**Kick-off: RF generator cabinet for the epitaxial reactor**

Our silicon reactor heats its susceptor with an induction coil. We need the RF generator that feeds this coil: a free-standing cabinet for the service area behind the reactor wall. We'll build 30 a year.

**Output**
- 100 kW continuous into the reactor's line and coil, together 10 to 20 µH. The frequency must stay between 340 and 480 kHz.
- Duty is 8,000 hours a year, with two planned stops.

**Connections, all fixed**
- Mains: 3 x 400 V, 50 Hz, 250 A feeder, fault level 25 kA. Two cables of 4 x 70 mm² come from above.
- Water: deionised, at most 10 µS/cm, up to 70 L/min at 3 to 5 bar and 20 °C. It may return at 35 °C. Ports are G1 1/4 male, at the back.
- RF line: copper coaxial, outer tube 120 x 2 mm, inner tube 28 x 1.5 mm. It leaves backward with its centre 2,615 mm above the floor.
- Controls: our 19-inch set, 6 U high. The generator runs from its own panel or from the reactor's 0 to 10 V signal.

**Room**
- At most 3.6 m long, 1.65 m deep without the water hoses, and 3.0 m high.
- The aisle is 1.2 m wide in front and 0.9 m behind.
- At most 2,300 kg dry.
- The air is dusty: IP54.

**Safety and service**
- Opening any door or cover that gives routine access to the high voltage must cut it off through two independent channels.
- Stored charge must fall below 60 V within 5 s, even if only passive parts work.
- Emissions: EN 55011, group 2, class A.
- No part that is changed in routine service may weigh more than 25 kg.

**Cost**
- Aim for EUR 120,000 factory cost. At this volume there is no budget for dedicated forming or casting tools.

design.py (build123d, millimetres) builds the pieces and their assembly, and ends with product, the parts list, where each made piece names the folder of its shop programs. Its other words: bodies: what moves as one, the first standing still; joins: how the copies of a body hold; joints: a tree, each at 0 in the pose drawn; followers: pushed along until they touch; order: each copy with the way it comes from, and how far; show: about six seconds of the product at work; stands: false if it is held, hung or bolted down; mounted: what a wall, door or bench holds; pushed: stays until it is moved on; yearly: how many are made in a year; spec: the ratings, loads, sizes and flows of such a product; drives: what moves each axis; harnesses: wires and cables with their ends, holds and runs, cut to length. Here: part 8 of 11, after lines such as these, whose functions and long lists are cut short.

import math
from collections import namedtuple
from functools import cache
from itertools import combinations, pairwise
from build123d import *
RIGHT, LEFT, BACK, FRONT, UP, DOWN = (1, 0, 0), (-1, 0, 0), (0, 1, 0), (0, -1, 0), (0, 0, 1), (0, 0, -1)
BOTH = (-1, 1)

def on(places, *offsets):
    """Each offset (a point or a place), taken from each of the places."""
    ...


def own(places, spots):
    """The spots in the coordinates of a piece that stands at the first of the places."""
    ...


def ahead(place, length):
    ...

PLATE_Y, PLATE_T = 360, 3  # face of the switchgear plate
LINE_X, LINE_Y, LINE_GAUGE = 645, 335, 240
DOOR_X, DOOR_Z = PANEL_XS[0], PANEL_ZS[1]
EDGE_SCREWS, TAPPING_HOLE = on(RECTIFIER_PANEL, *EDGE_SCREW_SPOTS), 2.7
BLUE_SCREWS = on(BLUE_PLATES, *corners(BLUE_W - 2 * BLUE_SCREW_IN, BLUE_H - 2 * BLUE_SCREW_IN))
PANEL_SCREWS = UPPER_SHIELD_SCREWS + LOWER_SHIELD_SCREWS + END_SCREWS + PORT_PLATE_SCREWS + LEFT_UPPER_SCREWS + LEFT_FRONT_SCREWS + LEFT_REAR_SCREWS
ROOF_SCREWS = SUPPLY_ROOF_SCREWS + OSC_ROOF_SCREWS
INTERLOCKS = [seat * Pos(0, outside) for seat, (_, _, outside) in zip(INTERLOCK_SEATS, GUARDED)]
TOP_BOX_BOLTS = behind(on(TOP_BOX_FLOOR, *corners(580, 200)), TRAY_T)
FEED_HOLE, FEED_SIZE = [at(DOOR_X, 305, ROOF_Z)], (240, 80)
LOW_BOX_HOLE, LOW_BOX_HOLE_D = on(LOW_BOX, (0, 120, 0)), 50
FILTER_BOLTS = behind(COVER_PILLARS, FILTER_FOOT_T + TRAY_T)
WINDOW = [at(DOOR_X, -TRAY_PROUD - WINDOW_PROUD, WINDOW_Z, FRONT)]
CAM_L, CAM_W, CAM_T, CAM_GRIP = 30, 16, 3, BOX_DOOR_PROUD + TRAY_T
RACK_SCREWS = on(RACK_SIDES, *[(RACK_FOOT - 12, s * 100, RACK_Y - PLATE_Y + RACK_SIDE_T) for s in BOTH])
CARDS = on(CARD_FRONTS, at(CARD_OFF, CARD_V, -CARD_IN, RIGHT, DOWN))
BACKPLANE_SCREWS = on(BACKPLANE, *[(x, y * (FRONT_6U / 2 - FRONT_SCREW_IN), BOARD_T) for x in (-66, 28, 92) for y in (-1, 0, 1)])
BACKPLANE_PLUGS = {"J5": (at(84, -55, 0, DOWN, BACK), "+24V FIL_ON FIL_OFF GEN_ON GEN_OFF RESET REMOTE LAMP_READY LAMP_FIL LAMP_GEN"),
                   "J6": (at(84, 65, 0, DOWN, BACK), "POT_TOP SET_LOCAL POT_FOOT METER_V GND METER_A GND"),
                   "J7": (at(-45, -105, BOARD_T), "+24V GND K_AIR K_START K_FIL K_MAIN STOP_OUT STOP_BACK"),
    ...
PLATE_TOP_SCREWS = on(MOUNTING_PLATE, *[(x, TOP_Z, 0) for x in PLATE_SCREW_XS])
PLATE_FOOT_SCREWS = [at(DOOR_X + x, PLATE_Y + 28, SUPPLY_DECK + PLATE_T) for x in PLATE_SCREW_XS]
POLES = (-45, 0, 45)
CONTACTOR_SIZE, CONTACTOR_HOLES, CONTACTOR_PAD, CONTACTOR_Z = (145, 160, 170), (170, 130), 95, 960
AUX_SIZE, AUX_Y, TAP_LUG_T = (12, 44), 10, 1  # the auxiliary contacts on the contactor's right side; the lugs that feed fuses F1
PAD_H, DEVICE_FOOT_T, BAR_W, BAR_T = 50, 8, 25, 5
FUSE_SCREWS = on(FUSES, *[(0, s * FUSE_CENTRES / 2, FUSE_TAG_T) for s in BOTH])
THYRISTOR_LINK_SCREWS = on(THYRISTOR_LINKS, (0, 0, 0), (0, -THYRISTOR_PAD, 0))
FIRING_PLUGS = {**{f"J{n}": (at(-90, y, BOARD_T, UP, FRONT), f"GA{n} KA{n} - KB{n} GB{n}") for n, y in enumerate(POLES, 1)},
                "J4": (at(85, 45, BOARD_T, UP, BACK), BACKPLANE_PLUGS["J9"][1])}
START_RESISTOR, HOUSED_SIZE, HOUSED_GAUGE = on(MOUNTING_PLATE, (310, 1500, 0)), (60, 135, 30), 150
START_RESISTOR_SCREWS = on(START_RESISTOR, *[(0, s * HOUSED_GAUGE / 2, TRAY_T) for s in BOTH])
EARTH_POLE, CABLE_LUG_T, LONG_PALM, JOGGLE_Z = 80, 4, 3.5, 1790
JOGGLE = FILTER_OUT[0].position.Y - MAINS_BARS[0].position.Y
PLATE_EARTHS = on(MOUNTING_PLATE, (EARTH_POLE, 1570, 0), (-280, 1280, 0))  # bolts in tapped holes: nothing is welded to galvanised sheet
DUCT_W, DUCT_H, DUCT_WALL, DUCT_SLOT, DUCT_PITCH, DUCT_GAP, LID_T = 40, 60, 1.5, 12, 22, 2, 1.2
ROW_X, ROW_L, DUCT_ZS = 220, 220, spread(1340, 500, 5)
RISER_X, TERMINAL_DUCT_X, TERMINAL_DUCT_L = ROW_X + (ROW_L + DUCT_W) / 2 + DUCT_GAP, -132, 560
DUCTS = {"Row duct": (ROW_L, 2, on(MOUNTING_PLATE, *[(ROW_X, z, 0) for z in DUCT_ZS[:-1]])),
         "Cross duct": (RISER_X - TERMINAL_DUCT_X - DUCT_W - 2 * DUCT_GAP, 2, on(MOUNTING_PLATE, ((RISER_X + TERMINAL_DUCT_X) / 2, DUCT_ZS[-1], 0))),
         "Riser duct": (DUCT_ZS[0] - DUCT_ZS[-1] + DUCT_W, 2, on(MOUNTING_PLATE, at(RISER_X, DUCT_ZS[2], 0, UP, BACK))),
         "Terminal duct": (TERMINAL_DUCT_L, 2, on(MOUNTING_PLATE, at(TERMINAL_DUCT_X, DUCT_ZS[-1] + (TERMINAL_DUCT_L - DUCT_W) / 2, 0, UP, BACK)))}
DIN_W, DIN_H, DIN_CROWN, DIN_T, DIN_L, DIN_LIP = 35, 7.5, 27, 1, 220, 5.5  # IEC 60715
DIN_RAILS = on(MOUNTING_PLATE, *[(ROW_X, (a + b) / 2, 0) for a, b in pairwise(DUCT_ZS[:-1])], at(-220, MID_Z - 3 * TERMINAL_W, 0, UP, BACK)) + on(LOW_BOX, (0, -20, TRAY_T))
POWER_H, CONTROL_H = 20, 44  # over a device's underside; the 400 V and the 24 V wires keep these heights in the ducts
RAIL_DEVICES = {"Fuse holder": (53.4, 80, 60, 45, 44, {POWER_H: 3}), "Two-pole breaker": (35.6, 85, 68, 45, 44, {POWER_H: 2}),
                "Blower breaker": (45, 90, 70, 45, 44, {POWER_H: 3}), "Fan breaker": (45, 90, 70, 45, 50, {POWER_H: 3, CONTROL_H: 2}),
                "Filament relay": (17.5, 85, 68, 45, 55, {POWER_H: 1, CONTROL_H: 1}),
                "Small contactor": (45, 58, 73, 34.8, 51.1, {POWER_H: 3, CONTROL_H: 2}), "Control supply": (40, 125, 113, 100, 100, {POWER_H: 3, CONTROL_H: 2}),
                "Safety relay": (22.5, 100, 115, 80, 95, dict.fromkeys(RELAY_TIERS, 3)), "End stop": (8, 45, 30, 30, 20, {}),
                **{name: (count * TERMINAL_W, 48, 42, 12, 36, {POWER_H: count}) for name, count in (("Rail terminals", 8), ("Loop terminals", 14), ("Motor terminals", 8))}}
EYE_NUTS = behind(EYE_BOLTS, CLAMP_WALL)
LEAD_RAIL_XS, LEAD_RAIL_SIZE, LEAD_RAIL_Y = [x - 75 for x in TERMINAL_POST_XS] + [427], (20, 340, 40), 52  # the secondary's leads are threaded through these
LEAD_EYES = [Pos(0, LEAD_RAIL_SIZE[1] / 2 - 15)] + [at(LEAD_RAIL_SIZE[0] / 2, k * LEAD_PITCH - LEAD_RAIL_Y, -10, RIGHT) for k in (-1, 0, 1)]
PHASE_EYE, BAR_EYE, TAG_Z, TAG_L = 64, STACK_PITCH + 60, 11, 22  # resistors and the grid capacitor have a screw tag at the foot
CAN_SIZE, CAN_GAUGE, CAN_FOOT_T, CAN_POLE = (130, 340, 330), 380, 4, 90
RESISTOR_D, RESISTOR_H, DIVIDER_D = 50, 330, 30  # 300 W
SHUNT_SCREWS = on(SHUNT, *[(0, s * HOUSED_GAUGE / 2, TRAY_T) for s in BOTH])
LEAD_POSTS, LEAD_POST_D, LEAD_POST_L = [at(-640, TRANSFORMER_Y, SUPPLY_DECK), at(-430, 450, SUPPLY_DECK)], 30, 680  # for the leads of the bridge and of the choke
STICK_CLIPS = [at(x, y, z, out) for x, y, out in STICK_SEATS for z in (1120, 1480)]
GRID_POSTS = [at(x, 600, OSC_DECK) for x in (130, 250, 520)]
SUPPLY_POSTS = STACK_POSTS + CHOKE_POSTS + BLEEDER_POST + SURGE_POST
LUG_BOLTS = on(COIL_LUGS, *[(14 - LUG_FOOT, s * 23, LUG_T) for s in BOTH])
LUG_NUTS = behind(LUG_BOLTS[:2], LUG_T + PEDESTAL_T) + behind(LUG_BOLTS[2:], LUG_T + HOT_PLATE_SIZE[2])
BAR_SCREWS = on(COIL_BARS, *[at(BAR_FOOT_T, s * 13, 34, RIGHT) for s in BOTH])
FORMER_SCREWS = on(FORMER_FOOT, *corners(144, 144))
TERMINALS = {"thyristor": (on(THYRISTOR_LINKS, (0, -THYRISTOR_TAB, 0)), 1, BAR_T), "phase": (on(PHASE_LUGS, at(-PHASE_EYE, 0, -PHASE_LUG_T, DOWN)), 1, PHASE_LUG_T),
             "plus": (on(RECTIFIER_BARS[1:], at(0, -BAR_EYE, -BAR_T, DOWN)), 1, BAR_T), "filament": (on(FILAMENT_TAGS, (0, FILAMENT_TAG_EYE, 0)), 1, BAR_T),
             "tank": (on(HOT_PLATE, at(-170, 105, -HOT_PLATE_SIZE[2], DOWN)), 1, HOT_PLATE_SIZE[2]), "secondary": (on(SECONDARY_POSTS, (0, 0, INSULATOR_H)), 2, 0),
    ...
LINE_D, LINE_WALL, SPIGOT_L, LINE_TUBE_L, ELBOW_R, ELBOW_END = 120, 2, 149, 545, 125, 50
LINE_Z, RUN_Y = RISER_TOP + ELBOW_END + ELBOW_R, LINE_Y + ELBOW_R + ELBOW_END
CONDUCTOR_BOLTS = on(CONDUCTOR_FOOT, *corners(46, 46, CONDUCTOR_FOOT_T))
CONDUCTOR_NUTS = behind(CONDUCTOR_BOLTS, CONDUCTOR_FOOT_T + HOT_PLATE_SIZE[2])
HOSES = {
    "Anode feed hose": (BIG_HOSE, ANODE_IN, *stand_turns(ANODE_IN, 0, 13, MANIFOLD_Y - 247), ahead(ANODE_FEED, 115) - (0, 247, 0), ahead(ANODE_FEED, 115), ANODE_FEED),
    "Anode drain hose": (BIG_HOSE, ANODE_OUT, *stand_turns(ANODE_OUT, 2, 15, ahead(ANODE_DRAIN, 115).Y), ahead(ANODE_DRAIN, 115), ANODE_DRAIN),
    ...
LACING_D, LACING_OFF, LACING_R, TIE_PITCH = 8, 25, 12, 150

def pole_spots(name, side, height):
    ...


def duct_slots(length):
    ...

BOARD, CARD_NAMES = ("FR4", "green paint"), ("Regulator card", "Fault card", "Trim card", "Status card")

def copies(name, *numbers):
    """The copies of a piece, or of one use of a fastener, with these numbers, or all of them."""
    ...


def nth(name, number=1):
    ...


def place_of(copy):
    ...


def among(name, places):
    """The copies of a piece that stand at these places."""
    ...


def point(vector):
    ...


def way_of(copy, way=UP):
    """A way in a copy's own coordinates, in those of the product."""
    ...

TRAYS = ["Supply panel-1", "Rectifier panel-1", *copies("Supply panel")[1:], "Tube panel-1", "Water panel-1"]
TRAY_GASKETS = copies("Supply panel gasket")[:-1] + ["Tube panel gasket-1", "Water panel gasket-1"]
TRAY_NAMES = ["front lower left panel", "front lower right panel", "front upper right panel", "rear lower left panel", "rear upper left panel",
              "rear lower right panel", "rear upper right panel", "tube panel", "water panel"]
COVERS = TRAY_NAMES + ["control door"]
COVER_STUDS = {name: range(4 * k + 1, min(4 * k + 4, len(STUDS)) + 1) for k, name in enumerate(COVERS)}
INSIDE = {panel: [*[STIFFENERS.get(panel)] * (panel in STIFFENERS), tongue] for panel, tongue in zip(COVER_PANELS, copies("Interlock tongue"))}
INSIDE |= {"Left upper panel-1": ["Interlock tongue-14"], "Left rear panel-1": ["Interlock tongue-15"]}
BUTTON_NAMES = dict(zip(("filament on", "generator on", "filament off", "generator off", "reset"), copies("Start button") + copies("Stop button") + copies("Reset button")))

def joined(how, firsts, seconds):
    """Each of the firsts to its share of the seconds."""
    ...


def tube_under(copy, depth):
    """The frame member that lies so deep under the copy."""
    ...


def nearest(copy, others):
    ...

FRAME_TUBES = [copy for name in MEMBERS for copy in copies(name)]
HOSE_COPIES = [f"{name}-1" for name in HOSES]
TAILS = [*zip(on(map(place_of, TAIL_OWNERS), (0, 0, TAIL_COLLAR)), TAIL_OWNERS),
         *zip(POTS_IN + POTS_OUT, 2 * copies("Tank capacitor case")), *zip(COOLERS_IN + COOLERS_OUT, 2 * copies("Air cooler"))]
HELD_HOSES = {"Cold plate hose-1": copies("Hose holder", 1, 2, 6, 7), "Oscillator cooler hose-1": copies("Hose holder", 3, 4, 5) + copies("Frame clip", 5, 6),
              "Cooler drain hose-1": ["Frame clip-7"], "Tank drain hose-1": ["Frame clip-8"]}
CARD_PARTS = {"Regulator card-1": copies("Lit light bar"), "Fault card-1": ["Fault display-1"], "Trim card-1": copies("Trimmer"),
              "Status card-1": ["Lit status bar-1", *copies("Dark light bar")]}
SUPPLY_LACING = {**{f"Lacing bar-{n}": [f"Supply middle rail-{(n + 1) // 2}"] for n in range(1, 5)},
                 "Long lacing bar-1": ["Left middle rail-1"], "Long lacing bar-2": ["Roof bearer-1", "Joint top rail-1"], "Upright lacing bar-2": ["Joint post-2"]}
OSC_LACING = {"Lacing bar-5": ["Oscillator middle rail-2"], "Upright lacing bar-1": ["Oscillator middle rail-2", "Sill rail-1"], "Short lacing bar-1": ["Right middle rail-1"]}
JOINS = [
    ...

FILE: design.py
    *joined("weld", copies("Earth stud"), ["Left post-1", "Control door-1", "Top box shell-1", "Top box door-1", "Joint post-2", "Upper stile-1", *["Oscillator middle rail-2"] * 2,
                                           "Joint post-3", "Sill rail-1"]),
    *joined("clamp", copies("Current transformer"), copies("Mains bar")),
    *[[part, nearest(part, copies("Device rail")), "clamp"] for part in copies("End stop") + copies("Motor terminals")],
    *[join for name in ("Primary winding", "Winding barrier", "Secondary winding") for join in joined("glue", copies("Coil block"), 2 * copies(name))],  # varnish
    *joined("glue", copies("Coil block"), copies("Core yoke")), *joined("glue", 2 * copies("Core limb"), copies("Core yoke")),  # the whole transformer is impregnated
    ["Winding switch-1", "Primary winding-1", "glue"],
    *joined("weld", ["I core-2", *2 * copies("Gap strap")], ["E core-2", "E core-1", "E core-1", "I core-1", "I core-1"]),  # TIG seams across the stack, at the straps' ends, clear of the shim
    *joined("glue", ["E core-1", "I core-1"], ["Gap shim-1"]),
    *joined("solder", copies("Filament tag"), ["Filament secondary-1"]),  # to the foil's ends
    *joined("glue", copies("Coil tube"), copies("E core")),
    *joined("glue", ["Choke winding-1", "Filament primary-1", "Filament secondary-1", "Anode choke winding-1"],
            ["Coil tube-1", "Coil tube-2", "Filament primary-1", "Anode choke former-1"]),
    *joined("snap", among("Frame clip", STICK_CLIPS), copies("Earthing stick")),
    [*copies("Tank coil"), "weld"],  # TIG, butt
    *[join for name in ("Coil stud", "Coil lug") for join in joined("solder", copies(name), copies("Tank coil"))],  # silver braze by torch
    *joined("glue", ["Former foot-1", "Former cap-1"], ["Coil former-1"]), *joined("glue", ["Feedback coil-1", "Step up coil-1"], copies("Coil carrier")),
    *joined("solder", ["Line spigot-1", "Conductor foot-1", "Conductor socket-1", "Conductor socket-1"], ["Line flange-1", "Riser conductor-1", "Riser conductor-1", "Run conductor-1"]),
    ["Return link-1", "Line flange-1", "solder"],  # silver braze
    *joined("press", copies("Line spacer"), ["Riser conductor-1", "Run conductor-1"]),
    *joined("clamp", ["Line spigot-1", "Line tube-1", "Line tube-1", "Line elbow-1", "Line elbow-1", "Line tube-2"], copies("Line sleeve")),
    *joined("clamp", copies("Band clamp"), copies("Line sleeve")),
    *joined("clamp", copies("Pipe clip"), copies("Line tube")),
    *joined("clamp", copies("Pipe clip"), ["Return pipe-1"]),
    *joined("clamp", copies("Conduit clamp"), ["Conduit-1"]),
    ["Conduit coupler-1", "Conduit-1", "crimp"], ["Conduit bush-1", "Conduit-1", "press"],
    ["Reactor plug-1", "Reactor socket-1", "snap"],  # the locking lever springs over the hood's pins
    *[join for parts in (copies("Manifold foot"), ["Manifold cap-1", "Blind cap-1"], copies("Branch nipple"), ["Inlet pipe-1", "Outlet pipe-1"])
      for join in joined("weld", parts, ["Supply manifold-1", "Return manifold-1"])],  # TIG
    *joined("weld", copies("Port nipple"), ["Inlet pipe-1", "Outlet pipe-1"]), ["Switch socket-1", "Return manifold-1", "weld"],
    *joined("solder", copies("Tube tail"), [*copies("Tank coil"), "Conductor foot-1", "Return pipe-1"]),
    *[[f"{name}-1", min(TAILS, key=lambda tail: (tail[0].position - end.position).length)[1], "press"] for name, way in HOSES.items() for end in (way[1], way[-1])],
    *joined("clamp", copies("Anode hose clip") + copies("Hose clip"), HOSE_COPIES),
    *[[holder, hose, "clamp"] for hose, holders in HELD_HOSES.items() for holder in holders],
    *joined("snap", copies("Hose holder"), ["Supply floor-1"]), *[[clip, tube_under(clip, 1), "snap"] for clip in copies("Frame clip")],
    *[join for ferrule in ("Hose union", "Hose end") for join in joined("crimp", copies(ferrule), ["Inlet hose-1", "Outlet hose-1"])],
    ["Air flange-1", "Air riser-1", "weld"], *joined("weld", copies("Air nozzle"), ["Air arm-1"]),  # hot gas
    *[["Air coupling-1", pipe, "press"] for pipe in ("Air riser-1", "Air nozzle-2")],  # stretched on like a hose, under its own two clips
]


# ---------------------------------------------------------------- Order of assembly
def put(names, way=None, travel=0, **words):
    return {"put": [names] if isinstance(names, str) else names, **({"from": way, "travel": travel} if way else {}), **words}


def fit(names, travel, way=UP):
    """Steps that bring copies in along a way of their own, one step for each direction; a piece's name stands for all its copies."""
    by_way = {}
    for copy in copies(names) if isinstance(names, str) else names:
        by_way.setdefault(tuple(way_of(copy, way)), []).append(copy)
    return [put(same, direction, travel) for direction, same in by_way.items()]


def singly(names, travel):
    return [step for copy in (copies(names) if isinstance(names, str) else names) for step in fit([copy], travel)]


def group(name, *steps):
    return {"group": name, "steps": list(steps)}


def frame_steps(supply):
    tubes = [copy for copy in FRAME_TUBES if (place_of(copy).position.X < 0) == supply]
    return [put(tubes[0]), *[put(copy, UP, 1750) if "bearer" in copy else put(copy, way_of(copy, FRONT if "rail" in copy else BACK), 100) for copy in tubes[1:]],
            *[step for name in ("Foot bush", "Lifting bush") for step in fit(copies(name)[:4] if supply else copies(name)[4:], 40)],
            put("Supply drip tray-1" if supply else "Oscillator drip tray-1", DOWN, 100)]


def lock_steps(n, kind="Lock", plug="plug"):
    barrel = f"{kind} barrel-{n}"
    return [put([barrel, f"{kind} {plug}-{n}"], way_of(barrel), 40), *fit([f"{kind} nut-{n}"], 30)]


def set_cam(cam, *corners):
    """A cam is set on its lock from inside, with the door shut, so that it takes up the door's play."""
    points = [(place_of(cam) * Pos(x, 0, z - CAM_GRIP)).position for x, z in ((0, 0), (0, -CAM_T - 0.5), (-60, -CAM_T - 0.5))] + [*map(Vector, corners)]
    return put(cam, path=[point(b - a) for a, b in zip(points, points[1:])])


def stud_steps(cover):
    return [put(stud, way_of(stud), 40, turn={"at": point(place_of(stud).position), "axis": way_of(stud), "angle": 90}) for stud in copies("Quarter turn stud", *COVER_STUDS[cover])]


def inside_steps(panel):
    return [put(part, way_of(panel, DOWN), 30) for part in INSIDE[panel]]


def shield_steps(n, name, gasket):
    """A screwed aluminium cover, with its tongue riveted on."""
    panel = f"{name}-1"
    return [group(name, put(panel), put(f"Interlock tongue-{len(COVERS) + n}", way_of(panel, DOWN), 30), *fit(copies("Tongue rivet", 2 * n - 1, 2 * n), 20)),
            *fit(gasket, 100), put("@" + name, way_of(panel), 100)]


def hang(door, socket, swing):
    """An open door is lowered on its pins."""
    return put("@" + door, turn={"at": point(place_of(socket).position), "axis": UP, "angle": swing}, path=[[0, 0, 20], [-900, 0, 0] if door == "low box door" else [0, -900, 0]])


def ei_steps(n, under_yoke):
    return [put(f"E core-{n}"), put(f"Coil tube-{n}", UP, 200), *[put(part, UP, 200) for part in under_yoke], put(f"I core-{n}", UP, 60),
            *fit(copies("Core angle", 2 * n - 1, 2 * n), 100, BACK), *fit(copies("Core sleeve", 2 * n - 1, 2 * n), 130),
            *fit(copies("Core bolt", 2 * n - 1, 2 * n), 130), *fit(copies("Core nut", 2 * n - 1, 2 * n), 30)]


def module_steps(front, numbers):
    """A front takes the grips with these numbers; behind the first four it also takes a holder, and then the card with its soldered parts."""
    cards, steps = [], [put(front)]
    for n in numbers:
        grip, screw = fit([GRIPS[n - 1]], 30), fit([f"Grip screw-{n}"], 15)
        if n > len(CARDS):
            steps += grip + screw
            continue
        card, holder = f"{CARD_NAMES[n - 1]}-1", (copies("Broad card holder") + copies("Narrow card holder"))[n - 1]
        cards.append(group(card, put(card), put([*CARD_PARTS[card], f"Card plug-{n}"], RIGHT, 20)))
        steps += [*grip, put(holder, BACK, 20), *screw, put("@" + card, BACK, 30), *fit(copies("Card screw", n), 15)]
    return [*cards, group(front, *steps), put("@" + front, FRONT, 200)]


def rail_steps(n):
    """Devices are slid on their rail from its end: on the plate after the rail is screwed down, in the low box before."""
    rail, on_the_plate = f"Device rail-{n}", n < len(DIN_RAILS)
    devices = sorted((copy for name in RAIL_DEVICES for copy in copies(name) if nearest(copy, copies("Device rail")) == rail), key=lambda copy: sum(place_of(copy).position))
    slid, screws = [put(copy, way_of(rail, RIGHT if on_the_plate else LEFT), 240) for copy in devices], fit(copies("Device rail screw", 2 * n - 1, 2 * n), 20)
    return [*fit([rail], 160), *screws, *slid] if on_the_plate else [group(rail, put(rail), *slid), put("@" + rail, way_of(rail), 160), *screws]


def terminal_parts(name):
    """The screws of one kind of terminal, and then its nuts."""
    seats, _, t = TERMINALS[name]
    return [min(parts, key=lambda copy: (place_of(copy).position - seat.position).length)
            for parts in [copies("Terminal screw") + copies("Long terminal screw"), copies("Terminal nut")][:1 + bool(t)] for seat in seats]


def terminal_steps(names):
    return singly([part for name in names.split() for part in terminal_parts(name)], 22)


def stick_steps(n):
    return [*fit(copies("Frame clip", 2 * n - 1, 2 * n), 30), *fit([f"Earthing stick-{n}"], 60, RIGHT)]


def manifold_steps(n, tube, cap, pipe, way):
    return [put(tube), put(f"Manifold foot-{n}", DOWN, 20), put(cap, UP, 20), *fit(copies("Branch nipple")[3 * n - 3:3 * n], 50),
            put(pipe, way, 100), put(f"Port nipple-{n}", BACK, 50)]


def sleeve_steps(n):
    return [put(f"Line sleeve-{n}", in_place="opened"), put(copies("Band clamp")[3 * n - 3:3 * n], in_place="opened")]


LINE_CLIPS = copies("Hose clip", 12, 13)
GRIPS = copies("Broad grip") + copies("Narrow grip") + copies("Medium grip")
MODULES = {"Regulator front-1": (1, 2), "Trim front-1": (3, 4), "Narrow front-1": (5, 6), **{front: (n,) for n, front in enumerate(copies("Wide front"), 7)}}  # with their grips
OVER_BARS = [[0, 0, 20], [0, JOGGLE, JOGGLE], [0, 0, 120]]  # the feed hole follows the mains bars
ORDER = [
    # Supply bay
    group("supply frame", *frame_steps(True), put(copies("Hinge pin", 1, 2), FRONT, 30), *singly([*SUPPLY_LACING, *copies("Earth stud", 1, 5, 6)], 40)),
    put("@supply frame"),
    *[put(f"Levelling foot-{n}", DOWN, 90) for n in range(1, 5)],
    put("Supply floor-1", RIGHT, 1800), *fit("Supply floor screw", 20),
    group("transformer", put("Core yoke-1"), *fit("Core limb", 50), put(copies("Transformer skid"), DOWN, 40), *fit("Lower clamp", 250, BACK), *fit("Clamp bolt", 35),
          *fit(copies("Yoke sleeve", 1, 2), 170), *fit(copies("Yoke bolt", 1, 2), 220), *fit(copies("Yoke nut", 1, 2), 40), put(copies("Coil block")[:12], UP, 700),
          *fit("Primary winding", 700), *fit("Winding barrier", 700), *fit("Secondary winding", 700), *fit("Winding switch", 60), put(copies("Coil block")[12:], UP, 120),
          put("Core yoke-2", UP, 100), *fit("Tie rod", 800), *fit("Upper clamp", 150), *fit("Tie nut", 30), *fit(copies("Yoke sleeve", 3, 4), 170), *fit(copies("Yoke bolt", 3, 4), 220),
          *fit(copies("Yoke nut", 3, 4), 40), *fit("Eye bolt", 40), *singly(among("Yoke nut", EYE_NUTS), 30), *fit("Busbar insulator", 30), *fit(copies("Post insulator")[:3], 30),
          *fit("Lead rail", 80), *fit("Lead rail screw", 30)),
    put("@transformer", RIGHT, 1800), *fit("Skid bolt", 45),  # set down level with the floor at the open end, and winched in on its skids
    group("switchgear", put("Mounting plate-1"), *fit("Earth bolt", 30), *fit("Main contactor", 100), *fit("Contactor screw", 25),
          *fit("Cold plate", 50), *fit("Cold plate screw", 35), *fit("Cold plate plug", 20), *fit("Cold plate barb", 20),
          *fit("Thyristor module", 50), *fit("Thyristor screw", 50), *fit("Fuse", 150), *fit("Pole screw", 25), *fit(among("Module screw", FUSE_SCREWS), 25),
          *fit("Thyristor link", 30), *fit(among("Module screw", THYRISTOR_LINK_SCREWS), 25), *terminal_steps("thyristor"),
          *fit("Thermostat", 15), *fit("Standoff", 15), *fit("Firing board", 20), *fit("Firing board screw", 15),
          *fit("Start resistor", 40), *fit(among("Resistor screw", START_RESISTOR_SCREWS), 20), *[step for n in range(1, 5) for step in rail_steps(n)],
          *[step for name in DUCTS for step in fit(name, 130)], *fit("Duct screw", 70), *fit("Edge trim", 20)),
    put("@switchgear", path=[[0, 0, 10], [0, -60, 0], [0, 0, 1700]]), *fit(among("Mounting plate screw", PLATE_TOP_SCREWS + PLATE_FOOT_SCREWS), 20),
    put(["Main breaker-1", "Breaker shaft-1"], FRONT, 400), *fit("Breaker screw", 130), *fit("Link bar", 150), *fit("Link bolt", 100),
    *[step for n in (1, 2, 3) for step in (group(f"mains bar {n}", put(f"Mains bar-{n}"), put(f"Current transformer-{n}", DOWN, 110)), put(f"@mains bar {n}", UP, 400))],
    *fit(copies("Mains bolt", 1, 2, 3), 100), *fit("Terminal shroud", 100), *fit("Shroud screw", 20), *fit("Bar support", 80), *fit("Bar support screw", 80),
    put(["Air cooler-1", "Fan rotor-1"], path=[[0, 0, 15], [1000, 0, 0]]), *singly(copies("Cooler bolt")[:4], 15),
    *fit("Hose holder", 20), *fit(among("Post insulator", SUPPLY_POSTS), 30),
    put("Rectifier bar-1", UP, 30), *terminal_steps("minus"), *fit(copies("Diode stack", 1, 2, 3), 30), *fit("Phase lug", 30), *fit(copies("Diode stack", 4, 5, 6), 30),
    put("Rectifier bar-2", UP, 30), *fit("Stack bolt", 30),
    group("filter choke", *ei_steps(1, ["Choke winding-1", "Gap shim-1"]), *fit("Gap strap", 20)), put("@filter choke", RIGHT, 700), *fit(copies("Core foot bolt")[:4], 25),
    put("Filter capacitor-1", path=[[0, 0, 35], [400, 0, 0]]), *fit("Capacitor bolt", 20),
    put("Bleeder resistor-1", UP, 30), put("Bleeder resistor-2", UP, 30), *fit("Surge resistor", 30), *fit("Meter divider", 30),
    *fit("Suppressor", 20), *fit("Shunt", 40), *fit(among("Resistor screw", SHUNT_SCREWS), 20),
    *fit(copies("Leg stud")[4:], 20), *singly("Lead post", 30), *fit("Tall lead post", 30),
    *stick_steps(1),
    group("backplane", put("Backplane-1"), *fit("Card socket", 20)),
    group("rack", put("Rack side-2"), put(["Rack rail-1", "Rack top rail-1", *copies("Rack rear rail"), "Rack middle rail-1", "Rack rear middle rail-1"], LEFT, 30), put("Rack side-1", LEFT, 30),
          *fit("Rail end screw", 20), *fit("Card guide", 10), put("@backplane", BACK, 30), *fit(among("Card screw", BACKPLANE_SCREWS), 15)),
    put("@rack", FRONT, 450), *fit(among("Mounting plate screw", RACK_SCREWS), 20),
    group("operator panel", put("Operator front-1"),
          *[put([f"Meter {part}-{n}" for part in ("case", "scale", "pointer", "glass")], FRONT, 80) for n in (1, 2)], *fit("Meter clamp", 80, DOWN),
          *[put([f"Button bezel-{n}", cap], FRONT, 30) for n, cap in enumerate(BUTTON_NAMES.values(), 1)], *fit("Button contacts", 30, DOWN),
          *[put([f"Lamp bezel-{n}", lens], FRONT, 30) for n, lens in enumerate(("Lamp lens-1", "Clear lamp lens-1", "Lamp lens-2"), 1)], *fit("Lamp holder", 30, DOWN),
          put(["Selector bezel-1", "Selector grip-1"], FRONT, 30), *fit("Selector contacts", 30, DOWN),
          *fit("Potentiometer", 30, DOWN), *fit("Dial collar", 20), put(["Set point knob-1", "Dial face-1"], FRONT, 30)),
    put("@operator panel", FRONT, 120), *fit("Divider front", 60), *fit("Legend front", 60),
    *[step for front, numbers in MODULES.items() for step in module_steps(front, numbers)],

    *fit("Front screw", 40), *fit("Trimmer cap", 20), *[step for name in DUCTS for step in fit(f"{name} lid", 15)],
    # Oscillator bay
    group("partition", put("Partition-1"), *fit("Wall bushing", 160), *fit("Bushing bolt", 30), *fit("Bushing nut", 20), *fit("Cable grommet", 20),
          *fit("Earthing switch", 20), *fit("Earthing switch bolt", 25)),
    put("@partition", RIGHT, 250),
    group("oscillator frame", *frame_steps(False), *singly([*OSC_LACING, *copies("Earth stud", 7, 8, 9, 10)], 40),
          *[put(f"Levelling foot-{n}", DOWN, 90) for n in range(5, 9)],
          put("Oscillator floor-1", LEFT, 1200), *fit("Oscillator floor screw", 25),
          put("Return strap-1", LEFT, 1200), *fit(copies("Return strap screw", 1, 2, 5, 6), 20),
          *fit(copies("Frame clip")[4:], 20), *stick_steps(2)),
    put("@oscillator frame", RIGHT, 200), *singly("Joint bolt", 145), *fit("Joint nut", 30),
    group("return manifold", *manifold_steps(2, "Return manifold-1", "Blind cap-1", "Outlet pipe-1", LEFT), *fit("Switch socket", 20),
          *[put([f"Flow monitor-{n}", f"Sight glass-{n}"], FRONT, 30) for n in (1, 2, 3)], *fit(["Anode barb-2", *copies("Branch barb", 2, 4)], 30)),
    put("@return manifold", path=[[0, 0, 10], [0, -300, 0], [-100, 0, 0], [0, -1100, 0]]),
    group("supply manifold", *manifold_steps(1, "Supply manifold-1", "Manifold cap-1", "Inlet pipe-1", BACK), *fit("Pressure gauge", 20),
          *[put([f"Valve body-{n}", f"Valve lever-{n}"], way_of(f"Branch nipple-{n}"), 30) for n in (1, 2, 3)], *fit(["Anode barb-1", *copies("Branch barb", 1, 3)], 90)),
    put("@supply manifold", path=[[0, 0, 10], [0, -1400, 0]]), *singly("Manifold screw", 20),
    put(["Blower case-1", "Blower wheel-1"], path=[[0, 0, 15], [0, -1000, 0]]), *fit("Blower bolt", 25),
    put("Filament shelf-1", path=[[0, 0, 20], [-80, -80, 0], [0, -1300, 0]]), *singly("Shelf screw", 20), *fit("Filament terminals", 30), *singly("Terminal strip screw", 30),
    group("filament transformer", *ei_steps(2, ["Filament primary-1", "Filament secondary-1"]), *fit("Filament tag", 20)),
    put("@filament transformer", path=[[0, 0, 30], [-60, 0, 0], [0, 350, 0]]), *fit(copies("Core foot bolt")[4:], 25),
    *fit(copies("Leg stud")[:4], 20), *fit("Stand leg", 30),
    group("tube deck", put("Tube deck-1"), *fit("Anode plate", 20), *fit("Anode choke former", 20), *fit("Anode choke winding", 420),
          *fit("Coupling capacitor", 20), *fit(copies("Deck bolt", 5, 6), 50)),
    put("@tube deck", path=[[0, -400, 0], [0, 0, 200], [0, -800, 0]]), *fit(copies("Deck bolt")[:4], 50),
    put("Hose comb-1", FRONT, 800), put("Hose comb-2", FRONT, 1200), *fit(copies("Deck bolt", 7, 8), 50),
    *fit(among("Post insulator", GRID_POSTS), 30), *fit("Grid resistor", 30), *fit("Grid capacitor", 30), *fit("Grid stopper", 30), *fit(terminal_parts("grid"), 200),
    *fit("Grid shunt", 20),
    group("tank coil", put("Tank coil-1"), put("Tank coil-2", UP, 100), *fit("Coil stud", 30), *fit("Coil lug", 100, RIGHT), *fit(copies("Tube tail", 1, 2), 20),
          *fit("Coil bar", 30, RIGHT), *fit("Coil screw", 40), *fit("Coil bar foot", 30, RIGHT), *fit(among("Coil support screw", BAR_SCREWS), 30)),
    group("tank", put("Pedestal-1"), *[put([f"Tank capacitor case-{n}", f"Tank capacitor ceramic-{n}"], UP, 40) for n in range(1, 5)], *fit("Tank capacitor nut", 30),
          *fit("Tank plate", 20), *fit("Tank capacitor bolt", 30), put("@tank coil", LEFT, 300), *singly(among("Lug bolt", LUG_BOLTS), 30), *fit(among("Lug nut", LUG_NUTS), 20)),
    put("@tank", path=[[0, 0, 15], [0, -600, 0]]), *fit("Pedestal screw", 20), *fit("Bar foot screw", 20),
    *[group(f"carrier {n}", put(f"Coil carrier-{n}"), *fit(coil, 150)) for n, coil in enumerate(("Feedback coil", "Step up coil"), 1)],
    group("former", put("Former foot-1"), *fit("Coil former", 20), put("@carrier 1", UP, 600), put("Carrier screw-1", FRONT, 20),
          put("@carrier 2", UP, 400), put("Carrier screw-2", FRONT, 20), *fit("Former cap", 20)),
    put("@former", UP, 1600), *singly(among("Coil support screw", FORMER_SCREWS), 30),
    group("triode", put([f"Triode {part}-1" for part in ("anode", "envelope", "grid ring", "filament head")]), *fit("Anode target", 30)),
    put("@triode", path=[[0, 0, 520], [0, 550, 0]]), *singly("Triode bolt", 40),
    put("Feed strap-1", RIGHT, 50), *fit("Coupling strap", 30), *fit("Strap bolt", 25),
    put("Cathode strap-1", path=[[0, 5, 0], [0, 0, 1300], [0, -100, 0], [0, 0, 300]]), *fit("Bypass capacitor", 30), *fit("Bypass screw", 45),
    *terminal_steps("strap return phase plus filament tank secondary charge surge bleeder divider bushing head cathode leak bias"),
    *fit("Grid screw", 20), *singly(copies("Earth nut", 5, 6, 7, 8, 9, 10), 25), *fit("Long terminal screw", 35),
    group("air riser", put("Air flange-1"), *fit("Backing plate", 20), *fit("Air riser", 30), *fit("Air switch", 20)), put("@air riser", path=[[0, 0, 30], [-80, 0, 0], [0, 0, 1300]]),
    *singly("Air flange screw", 35),
    *fit("Air coupling", 60), group("air arm", put("Air arm-1"), put(copies("Air nozzle"), DOWN, 100)), put("@air arm", path=[[0, 0, 200], [0, 700, 0]]),
    put(["Air cooler-2", "Fan rotor-2"], path=[[0, 0, -10], [400, 0, 0]]), *singly(copies("Cooler bolt")[4:], 15),
    *fit("Interlock switch", 120, BACK), *[step for n in range(len(INTERLOCKS)) for step in fit(copies("Interlock screw")[2 * n:2 * n + 2], 40)], *fit("Stud receptacle", 40),
    *singly(copies("Anode hose clip", 1, 3), 80), *singly([clip for clip in copies("Anode hose clip", 2, 4) + copies("Hose clip") if clip not in LINE_CLIPS], 60),  # loose, until the hoses are on
    # Roofs, line and boxes
    put("Supply roof-1", path=OVER_BARS), *fit("Oscillator roof", 50), *fit(among("Panel screw", ROOF_SCREWS), 20),
    *fit("Reactor socket", 20), *fit("Reactor socket screw", 50), *fit("Reactor plug", 40),
    group("conduit", put("Conduit-1"), put("Conduit clamp-2", FRONT, 500), put("Conduit clamp-1", FRONT, 150), *fit("Conduit coupler", 100), *fit("Conduit bush", 25)),
    put("@conduit", UP, 30), *singly("Conduit nut", 70),
    group("line base", put("Line flange-1"), *fit("Line spigot", 20), put("Return link-1", DOWN, 20)), put("@line base", path=[[-55, 0, 0], [0, 0, 100]]),
    *fit("Line flange screw", 20), *fit(copies("Return strap screw", 3, 4), 20),
    put("Line tube-1", UP, 50), *sleeve_steps(1), group("return pipe", put("Return pipe-1"), *fit(["Tube tail-4"], 20)), put("@return pipe", UP, 180),
    group("riser conductor", put("Riser conductor-1"), put("Line spacer-2", DOWN, 1700), put("Line spacer-1", DOWN, 1450), put("Conductor foot-1", DOWN, 40), *fit(["Tube tail-3"], 20),
          *fit(LINE_CLIPS[:1], 30),
          put("Line elbow-1", turn={"at": [LINE_X, LINE_Y + ELBOW_R, LINE_Z - ELBOW_R], "axis": LEFT, "angle": 90}, path=[[0, 260, 0]])),
    put("@riser conductor", UP, 1750), *singly(among("Lug bolt", CONDUCTOR_BOLTS), 100), *fit(among("Lug nut", CONDUCTOR_NUTS), 20), *sleeve_steps(2),
    *fit("Conductor socket", 40), *fit("Run conductor", 40), put("Line spacer-3", BACK, 350), put("Line spacer-4", BACK, 100),
    put("Line tube-2", BACK, 600), *sleeve_steps(3), put(copies("Pipe clip"), in_place="opened"),
    *singly(LINE_CLIPS[1:], 60), *[put(hose, in_place="threaded") for hose in HOSE_COPIES],
    # these go in last, by the ways on which they come out for service
    *[put(switch, path=[[0, 0, 290], [0, 300, 0]]) for switch in copies("Leak switch")], put("Water switch-1", path=[[-150, 0, 0], [0, 250, 0]]),
    put("Air thermostat-1", path=[[0, 55, 0], [0, 0, 60], [300, 0, 0]]),
    group("top box door", put("Top box door-1"), *fit(["Earth stud-4"], 30), put(copies("Hinge socket", 5, 6), RIGHT, 20), *fit("Top box seal", 30, DOWN), *lock_steps(2), *lock_steps(3),
          *fit([nth("Earth nut", 4)], 25)),
    group("top box", put("Top box shell-1"), *fit("Top box floor", 50), *fit("Top box roof", 50), put(copies("Hinge pin", 5, 6), FRONT, 30), *fit(["Earth stud-3"], 30),
          *fit("Mains gland", 20), *singly("Mains gland nut", 40), *fit("Line filter", 320), *fit(among("Top box bolt", FILTER_BOLTS), 25), *fit("Cover pillar", 20),
          *fit(among("Top box bolt", TOP_BOX_BOLTS), 60)),
    put("@top box", path=OVER_BARS), *singly("Top box nut", 70), *fit(copies("Mains bolt")[3:], 30), *singly(copies("Earth nut", 1, 3, 12), 25),
    put(nth("Earth nut", 11), path=[[0, -25, 0], [0, 0, -230], [0, -400, 0]]),
    *fit("Touch cover", 150), *fit("Touch cover screw", 20), hang("top box door", "Hinge socket-5", 90),
    *[set_cam(cam, *[p.position for p in on(FEED_HOLE, (-250, 15, 80), (-250, 0, 22), (-90, 0, 22), (-90, 0, -40), (-290, 0, -40), (-290, -100, -200), (-290, -400, -200))])
      for cam in copies("Lock cam", 2, 3)], *fit("Key", 30),
    group("low box door", put("Low box door-1"), put(copies("Hinge socket", 7, 8), BACK, 20), *fit("Low box seal", 30, DOWN), *lock_steps(4)),
    group("low box", put("Low box shell-1"), *fit("Low box floor", 50), *fit("Low box roof", 50), put(copies("Hinge pin", 7, 8), LEFT, 30),
          *fit("Signal gland", 20), *singly("Signal gland nut", 40), put("Left front panel-1", RIGHT, 30), *fit("Low box screw", 20), *fit("Low box nut", 20),
          *rail_steps(5), hang("low box door", "Hinge socket-7", -90), set_cam("Lock cam-4", *[ahead(LOW_BOX_HOLE[0], z) + (0, 11, 0) for z in (60, -50)]),
          put("Low box grommet-1", RIGHT, 20)),
    put("@low box", LEFT, 60),
    # Skin
    group("window", put("Window frame-1"), put(copies("Hinge socket", 3, 4), LEFT, 20), put("Window pane-1", BACK, 70), *lock_steps(1, "Latch", "wing")),
    group("control door", put("Control door-1"), put(copies("Hinge socket", 1, 2), LEFT, 20), put(copies("Hinge pin", 3, 4), FRONT, 20), *singly(["Earth stud-2", nth("Earth nut", 2)], 30),
          *inside_steps("Control door-1"), put("Supply panel gasket-8", BACK, 20), put("Rack seal-1", BACK, 30), *fit("Window gasket", 20),
          *lock_steps(1), *fit("Window keeper", 20), *fit("Keeper screw", 20),
          put(["Main switch rosette-1", "Main switch knob-1"], FRONT, 50), *fit("Main switch nut", 50),
          hang("window", "Hinge socket-3", -80), set_cam("Latch cam-1", ahead(WINDOW[0], -30), ahead(WINDOW[0], -150))),
    hang("control door", "Hinge socket-1", -90), set_cam("Lock cam-1", (-990, 150, DOOR_Z), (-500, 150, DOOR_Z), (-500, -100, DOOR_Z)), *stud_steps("control door"),
    *shield_steps(1, "Upper shield", "Upper shield gasket"), *shield_steps(2, "Lower shield", "Lower shield gasket"), *shield_steps(3, "End panel", "End gasket"), *fit("Port plate", 100),
    *[step for panel in ("Left upper panel-1", "Left rear panel-1") for step in (group(panel, put(panel), *inside_steps(panel)), put("@" + panel, LEFT, 100))],
    *fit(among("Panel screw", PANEL_SCREWS), 20), *fit("Monitor plate", 20), *fit(among("Monitor plate screw", BLUE_SCREWS), 20),
    *[step for cover, panel, gasket in zip(TRAY_NAMES, TRAYS, TRAY_GASKETS)
      for step in (group(cover, put(panel), *inside_steps(panel), *fit([gasket], 20, DOWN)), put("@" + cover, way_of(panel), 60), *stud_steps(cover))],
    *fit(among("Monitor plate screw", EDGE_SCREWS), 20),
    # On site
    *fit("Rivet nut", 25), *fit("Floor bracket", 50, RIGHT), *fit("Bracket bolt", 30), *fit("Bracket packer", 120, RIGHT), *fit("Floor anchor", 30),
    *[put([f"Hose union-{n}", hose, f"Hose end-{n}"], BACK, 400) for n, hose in ((1, "Inlet hose-1"), (2, "Outlet hose-1"))],
]


# ---------------------------------------------------------------- Wiring
End, Hold = namedtuple("End", "at nets words"), namedtuple("Hold", "at words")
CORE_COLOURS = "brown black grey white red blue violet pink orange green yellow turquoise".split()
SIGNAL, CONTROL, LIGHT, HEAVY, FEED = "0.5 mm2 white", "0.75 mm2 blue", "1.5 mm2 black", "2.5 mm2 black", "4 mm2 black"
HIGH, RF_LEAD, FILAMENT_LEAD = "6 mm2 red silicone 30 kV", "16 mm2 white silicone 30 kV", "120 mm2 black flex silicone"
REACTOR_CABLE, LOOP_POLES = "12x0.5 screened cable", "- - - - GUARD_A0 GUARD_B0 +24V COOL2 GND UNEARTH GUARDS - GUARD_A15 GUARD_B15"
TAP, SITE_POLES = "4 mm2 black silicone 3 kV", "+24V STOP_OUT HV_ON GND"  # the tap is short-circuit-proof wire
MOTOR_NETS = [f"U{n} V{n} W{n}" for n in (1, 2, 3)]  # blower, oscillator's fan, supply's fan
CABLE_BEND, TIE_XS = 70, [k * TIE_PITCH for k in range(-2, 3)]
POWER_WIRED, BAYS_WIRED, FILTER_EARTH = nth("Long terminal screw"), copies("Stud receptacle")[-1], nth("Mains bolt", 7)  # the steps after which wires are laid


def on_plate(x, z, height):
    return (DOOR_X + x, PLATE_Y - height, z)


def spot_on(copy, *offset):
    return point((place_of(copy) * Pos(*offset)).position)


def numbered(nets):
    return {str(pin): net for pin, net in enumerate(nets.split(), 1) if net != "-"}


def end(copy, by, nets, out, *spots, **words):
    """Where wires end on a bought unit: the way out and a spot for each net, in the copy's coordinates."""
    pins = {pin: spot_on(copy, *spots[int(pin) - 1]) for pin in numbered(nets)}
    middle = point(sum(map(Vector, pins.values()), Vector()) / len(pins))
    return End(middle, numbered(nets), {"on": copy, "by": by, "at": middle, "out": way_of(copy, out), "pins": pins, **words})


def poles(copy, side, nets, *heights):
    return end(copy, "ferrule", nets, (0, side, 0), *[spot.position for height in heights or [POWER_H] for spot in pole_spots(copy.rpartition("-")[0], side, height)])


def earth(n, out, palm=0):
    """A ring terminal on an earth stud; a heavy lug's palm is so much longer."""
    return end(f"Earth stud-{n}", "ring M8", "PE", out, Vector(UP) + Vector(out) * palm, row=way_of(f"Earth stud-{n}"))


def plate_earth(n, out, palm=0):
    """One on the switchgear plate."""
    return lug(nth("Earth bolt", n), "PE", out, 0, 8, Pos(Vector(out) * palm) * PLATE_EARTHS[n - 1])


def lug(bolt, net, out, under=CABLE_LUG_T, size=10, place=None):
    """A ring terminal on the face that lies so far under the bolt's head, or under a place; the way out is in the product's coordinates."""
    place = place or place_of(bolt)
    seat = point(ahead(place, -under))
    return End(seat, numbered(net), {"on": bolt, "by": f"ring M{size}", "at": seat, "out": out, "row": point(ahead(place, 1) - place.position)})


def terminal(name, out, number=1, layer=1):
    """A lug on one of the power wiring's screws, counted from the seat; one that hangs beside a nut has a longer palm."""
    seat, out = TERMINALS[name][0][number - 1], Vector(out).normalized()
    palm = LONG_PALM * (ahead(seat, 1).Z < seat.position.Z - 0.5)
    return lug(terminal_parts(name)[number - 1], "-", point(out), (1 - layer) * CABLE_LUG_T, place=Pos(out * palm) * seat)


def crimped_last(e):
    """A lug that goes on after its wire is threaded."""
    return e._replace(words={**e.words, "fitted_in_place": True})


def lead(copy, out, *spot, by="lead"):
    return end(copy, by, "wire", Vector(out).normalized(), spot)


def tag(copy, side=0, d=RESISTOR_D):
    return lead(copy, RIGHT, d / 2 + TAG_L, 4 * side, TAG_Z, by="screw")


def plug(ref, board="Backplane-1", **words):
    place, nets = (BACKPLANE_PLUGS if board == "Backplane-1" else FIRING_PLUGS)[ref]
    return End(point(ahead(place_of(board) * place, 20)), numbered(nets), {"board": board, "ref": ref, **words})


def ties(bar, offset, *xs):
    """Ties along a lacing bar, for a bundle whose middle lies so far off the bar's."""
    return [Hold(point(Vector(spot_on(bar, x, 0, LACING_OFF)) + offset), {"tie": bar, "along": way_of(bar, RIGHT)}) for x in xs]


def bridged(bridges, lift):
    """Ties on the switchgear plate, for a bundle whose middle lies so far off it."""
    return [Hold(point(ahead(bridge, lift)), {"tie": "Mounting plate-1", "along": point((bridge * Pos(*RIGHT)).position - bridge.position)}) for bridge in bridges]


def eye(rail, n):
    """One of a lead rail's holes: the upright one, or that of a phase."""
    copy = f"Lead rail-{rail}"
    return Hold(point(ahead(place_of(copy) * LEAD_EYES[n], -LEAD_RAIL_SIZE[0 if n else 2] / 2)), {"by": copy, "along": RIGHT if n else UP})


def on_post(n, side, z, along):
    post = (copies("Lead post") + copies("Tall lead post"))[n - 1]
    return Hold(spot_on(post, Vector(side).normalized() * (LEAD_POST_D / 2 + 3) + (0, 0, z)), {"tie": post, "along": along})


def taped(copy, along, *spot):
    return Hold(spot_on(copy, *spot), {"by": "tape", "on": copy, "along": along})


def on_can(y, along):
    return taped("Filter capacitor-1", along, -CAN_SIZE[0] / 2 - 3, y, 275)


def through(hold, reach=35):
    """A dressed wire runs straight for so far on both sides of its hold."""
    return [Vector(hold.at) - Vector(hold.words["along"]) * reach, hold, Vector(hold.at) + Vector(hold.words["along"]) * reach]


def gland(copy):
    return Hold(spot_on(copy, 0, 0, 12), {"by": copy, "along": UP})


def in_ducts(ends, height, **ways):
    """The ducts' middle lines at a height, and a way from each end that has none through the nearest slot."""
    lines = [[on_plate(x, z, height) for x, z in line] for line in (*[((0, z), (RISER_X, z)) for z in DUCT_ZS[:-1]],
             ((RISER_X, DUCT_ZS[0]), (RISER_X, DUCT_ZS[-1]), (TERMINAL_DUCT_X, DUCT_ZS[-1]), (TERMINAL_DUCT_X, DUCT_ZS[0])))]
    slots = [(copy, x, side) for name in DUCTS for copy in copies(name) for x in duct_slots(DUCTS[name][0]) for side in BOTH]
    mouths = {slot: Vector(spot_on(slot[0], slot[1], slot[2] * (DUCT_W / 2 + 8), height)) for slot in slots}
    for name in [name for name in ends if name not in ways]:
        copy, x, side = min(slots, key=lambda slot: (mouths[slot] - Vector(ends[name].at) - Vector(ends[name].words["out"]) * 30).length)
        ways[name] = [mouths[copy, x, side], spot_on(copy, x, 0, height)]
    return lines + [[name, *ways[name]] for name in ends]


def long_stretch(x, z, height):
    """One in a duct up to the riser, where 400 V and 24 V run side by side, each in its own wrap."""
    return on_plate(x + 30, z, height), on_plate(RISER_X - 30, z, height)


def free_length(points, bend):
    """That of a cable that is led round the points in bends of this radius."""
    legs = [Vector(b) - Vector(a) for a, b in pairwise(points)]
    turns = [math.radians(a.get_angle(b)) for a, b in pairwise(legs)]
    return round(sum(leg.length for leg in legs) - bend * sum(2 * math.tan(turn / 2) - turn for turn in turns))


def ducts_round(points):
    """The duct that these two points lie in, if there is one."""
    return [copy for duct, (length, *_) in DUCTS.items() for copy in copies(duct)
            for a, b in [[p.position for p in own([place_of(copy)], [Pos(*p) for p in points])]]
            if abs(a.X + b.X) < length and all(abs(p.X) < length / 2 + DUCT_W and abs(p.Y) < 1 and 0 < p.Z < DUCT_H for p in (a, b))]


def harness(name, after, ends, ways, wires=(), cables=(), bend=None, sleeved=(), wrapped=()):
    """Ways are lists of ends, holds and points; where one stops on another, the harness branches. Wires with no bend are dressed along the points.

    Each row of wires runs its nets from end to end; a cable carries all the nets that its two ends share. A sleeved end's wire is dressed too.
    """
    named = {tuple(e.at): key for key, e in ends.items()}
    ways = ways + [[Hold(p, {"along": RIGHT})] for stretch in wrapped for p in stretch]
    holds = {tuple(hold.at): hold.words for way in ways for hold in way if isinstance(hold, Hold)}
    ways = [[tuple(ends[p].at if isinstance(p, str) else p.at if isinstance(p, Hold) else point(p)) for p in way] for way in ways]
    near = {}
    for a, b in (leg for way in ways for leg in pairwise(way)):
        between = {p for way in ways for p in (way[0], way[-1]) if math.dist(a, p) + math.dist(p, b) - math.dist(a, b) < 1e-6}
        for p, q in pairwise(sorted({a, b} | between, key=lambda p: math.dist(a, p))):
            near.setdefault(p, {})[q] = near.setdefault(q, {})[p] = True
    while blind := next((p for p in near if len(near[p]) == 1 and p not in named), None):
        del near[next(iter(near.pop(blind)))][blind]
    for p in (p for p in near if len(near[p]) > 2 and p not in named):
        a, b = max(combinations(near[p], 2), key=lambda pair: (Vector(pair[0]) - p).get_angle(Vector(pair[1]) - p))
        holds.setdefault(p, {"along": point((Vector(b) - a).normalized())})
    named |= {p: f"{'tie' if 'tie' in words else 'hold' if 'by' in words else 'fork'} {n}" for n, (p, words) in enumerate(holds.items(), 1)}
    runs, joined_pins = [], []
    for run in ([p, q] for p in named for q in near[p]):
        while run[-1] not in named:
            run.append(next(p for p in near[run[-1]] if p != run[-2]))
        if run[0] < run[-1]:
            via = [named[run[0]], *run[1:-1], named[run[-1]]]
            tips = {via[0], via[-1]}
            if tips & set(sleeved):
                runs.append({"via": via, "dressed": True, "cover": "sleeve"})
            elif cables or bend:
                bundled = len(cables) > 1 and all(sum(tip in cable for cable in cables) != 1 for tip in tips)
                runs.append({"via": [via[0], free_length(run, bend or CABLE_BEND), *via[1:]], **({"cover": "ties"} if bundled else {})})
            else:
                longest = max(pairwise(run), key=lambda leg: math.dist(*leg))
                runs.append({"via": via, "dressed": True, **{"in": duct for duct in ducts_round(longest)}, **({"cover": "spiral"} if tuple(run) in wrapped else {})})

    def pin(key, net):
        """The end's least used pin of that net."""
        joined_pins.append(min((f"{key}.{n}" for n, other in ends[key].nets.items() if other == net), key=joined_pins.count))
        return joined_pins[-1]

    return {"name": name, "after": after, "ends": {key: e.words for key, e in ends.items()}, "holds": {named[p]: {"at": p, **words} for p, words in holds.items()}, "runs": runs,
            "wires": [[net, pin(a, net), pin(b, net), size, amps] for size, amps, nets, *chain in wires for net in nets.split() for a, b in pairwise(chain)],
            "cables": [{"kind": kind, "from": a, "to": b, "cores": [[net, *[pin(key, net).rpartition(".")[2] for key in (a, b)], *(("green-yellow", 0) if net == "PE" else (colour, amps))]
                                                                    for net, colour in zip(ends[b].nets.values(), CORE_COLOURS)]} for kind, amps, a, b in cables]}


def tap_harness():
    """Three short wires from lugs on the link bars to fuses F1, clear of the ducts."""
    fuses = poles("Fuse holder-1", -1, "L1 L2 L3")
    lugs = {f"L{n}": lug(nth("Link bolt", 2 * n - 1), f"L{n}", UP, TAP_LUG_T) for n in (1, 2, 3)}
    x, z, height = fuses.at[0] - DOOR_X, fuses.at[2] - 32, 85
    ways = [[net, on_plate(pole, DUCT_ZS[1] - 30, PAD_H + BAR_T + 4), on_plate(pole + 10, DUCT_ZS[1], height)] for net, pole in zip(lugs, POLES)]
    ways.append([ways[0][-1], on_plate(x, DUCT_ZS[1], height), on_plate(x, z, height), (*fuses.at[:2], z), "fuses"])
    return harness("Tap", nth("Link bolt", 6), {**lugs, "fuses": fuses}, ways, [(TAP, 12, net, net, "fuses") for net in lugs])


def auxiliary_harness():
    """400 V behind fuses F1: breakers F2 and F3, motor breakers Q1 to Q3, contactors K1 (air), K2 and K3 (filament, through the resistor and direct) and K4 (main contactor).
    The four earth terminals are joined by their rail, and each point takes one earth wire.
    """
    lane, air, (blower, fan, cooler) = POWER_H + DIN_H - DIN_LIP, "AIR1 AIR2 AIR3", MOTOR_NETS
    switched = {"F2": ("Two-pole breaker-1", "A1 A2", "HEAT1 HEAT2"), "F3": ("Two-pole breaker-2", "A1 A2", "AUX1 AUX2"),
                "Q1": ("Blower breaker-1", air, blower), "Q2": ("Fan breaker-1", air, fan), "Q3": ("Fan breaker-2", air, cooler),
                "K1": ("Small contactor-1", "A1 A2 A3", air), "K2": ("Small contactor-2", "HEAT1 HEAT2", "START SENSE"),
                "K3": ("Small contactor-3", "HEAT1 HEAT2", "FIL1 SENSE"), "K4": ("Small contactor-4", "AUX1 AUX2", "COIL1 COIL2"), "relay": ("Filament relay-1", "SENSE", "FIL2")}
    ends = {"F1": poles("Fuse holder-1", 1, "A1 A2 A3"),
            **{f"{key}_{word}": poles(copy, side, net) for key, (copy, *nets) in switched.items() for word, side, net in zip(("in", "out"), (1, -1), nets)},
            "coil": end("Main contactor-1", "ferrule", "COIL1 COIL2", RIGHT, *[(CONTACTOR_SIZE[0] / 2, DUCT_ZS[2] - CONTACTOR_Z + s * 6, lane) for s in BOTH]),
            "resistor": end("Start resistor-1", "lead", "START FIL1", FRONT, *[(s * 8, -HOUSED_SIZE[1] / 2, lane) for s in BOTH]),
            "supply": poles("Control supply-1", -1, "AUX1 AUX2 PE"), "earth": plate_earth(2, DOWN),
            "blower": poles("Motor terminals-1", -1, f"{blower} PE"), "fan": poles("Motor terminals-1", -1, f"- - - - {fan} PE"),
            "filament": poles("Motor terminals-2", -1, "FIL1 FIL2 - PE"), "cooler": poles("Motor terminals-2", -1, f"- - - - {cooler} PE")}
    ways = in_ducts(ends, lane, coil=[on_plate(ROW_X, DUCT_ZS[2], lane)],
                    earth=[*[p.position for p in on(PLATE_EARTHS[1:], (0, -45, 4), (12, -65, lane))], on_plate(TERMINAL_DUCT_X, 1090, lane)])
    return harness("400 V auxiliaries", "Edge trim-1", ends, ways, [
        (FEED, 12, "A1 A2", "F1", "F2_in", "F3_in"), (FEED, 2, "A1 A2", "F3_in", "K1_in"), (FEED, 2, "A3", "F1", "K1_in"),
        (FEED, 1.1, air, "K1_out", "Q1_in"), (FEED, 0.8, air, "K1_out", "Q2_in", "Q3_in"),
        (LIGHT, 1.1, blower, "Q1_out", "blower"), (LIGHT, 0.4, fan, "Q2_out", "fan"), (LIGHT, 0.4, cooler, "Q3_out", "cooler"),
        (HEAVY, 8, "HEAT1 HEAT2", "F2_out", "K3_in", "K2_in"), (LIGHT, 0, "START", "K2_out", "resistor"), (LIGHT, 0, "FIL1", "resistor", "K3_out"),
        (HEAVY, 8, "SENSE", "K2_out", "K3_out", "relay_in"), (HEAVY, 8, "FIL1", "K3_out", "filament"), (HEAVY, 8, "FIL2", "relay_out", "filament"),
        (LIGHT, 1, "AUX1 AUX2", "F3_out", "K4_in", "supply"), (LIGHT, 0.1, "COIL1 COIL2", "K4_out", "coil"),
        *[("2.5 mm2 green-yellow", 0, "PE", *pair) for pair in (("earth", "cooler"), ("filament", "fan"), ("blower", "supply"))]], wrapped=[long_stretch(TERMINAL_DUCT_X, DUCT_ZS[-1], lane)])
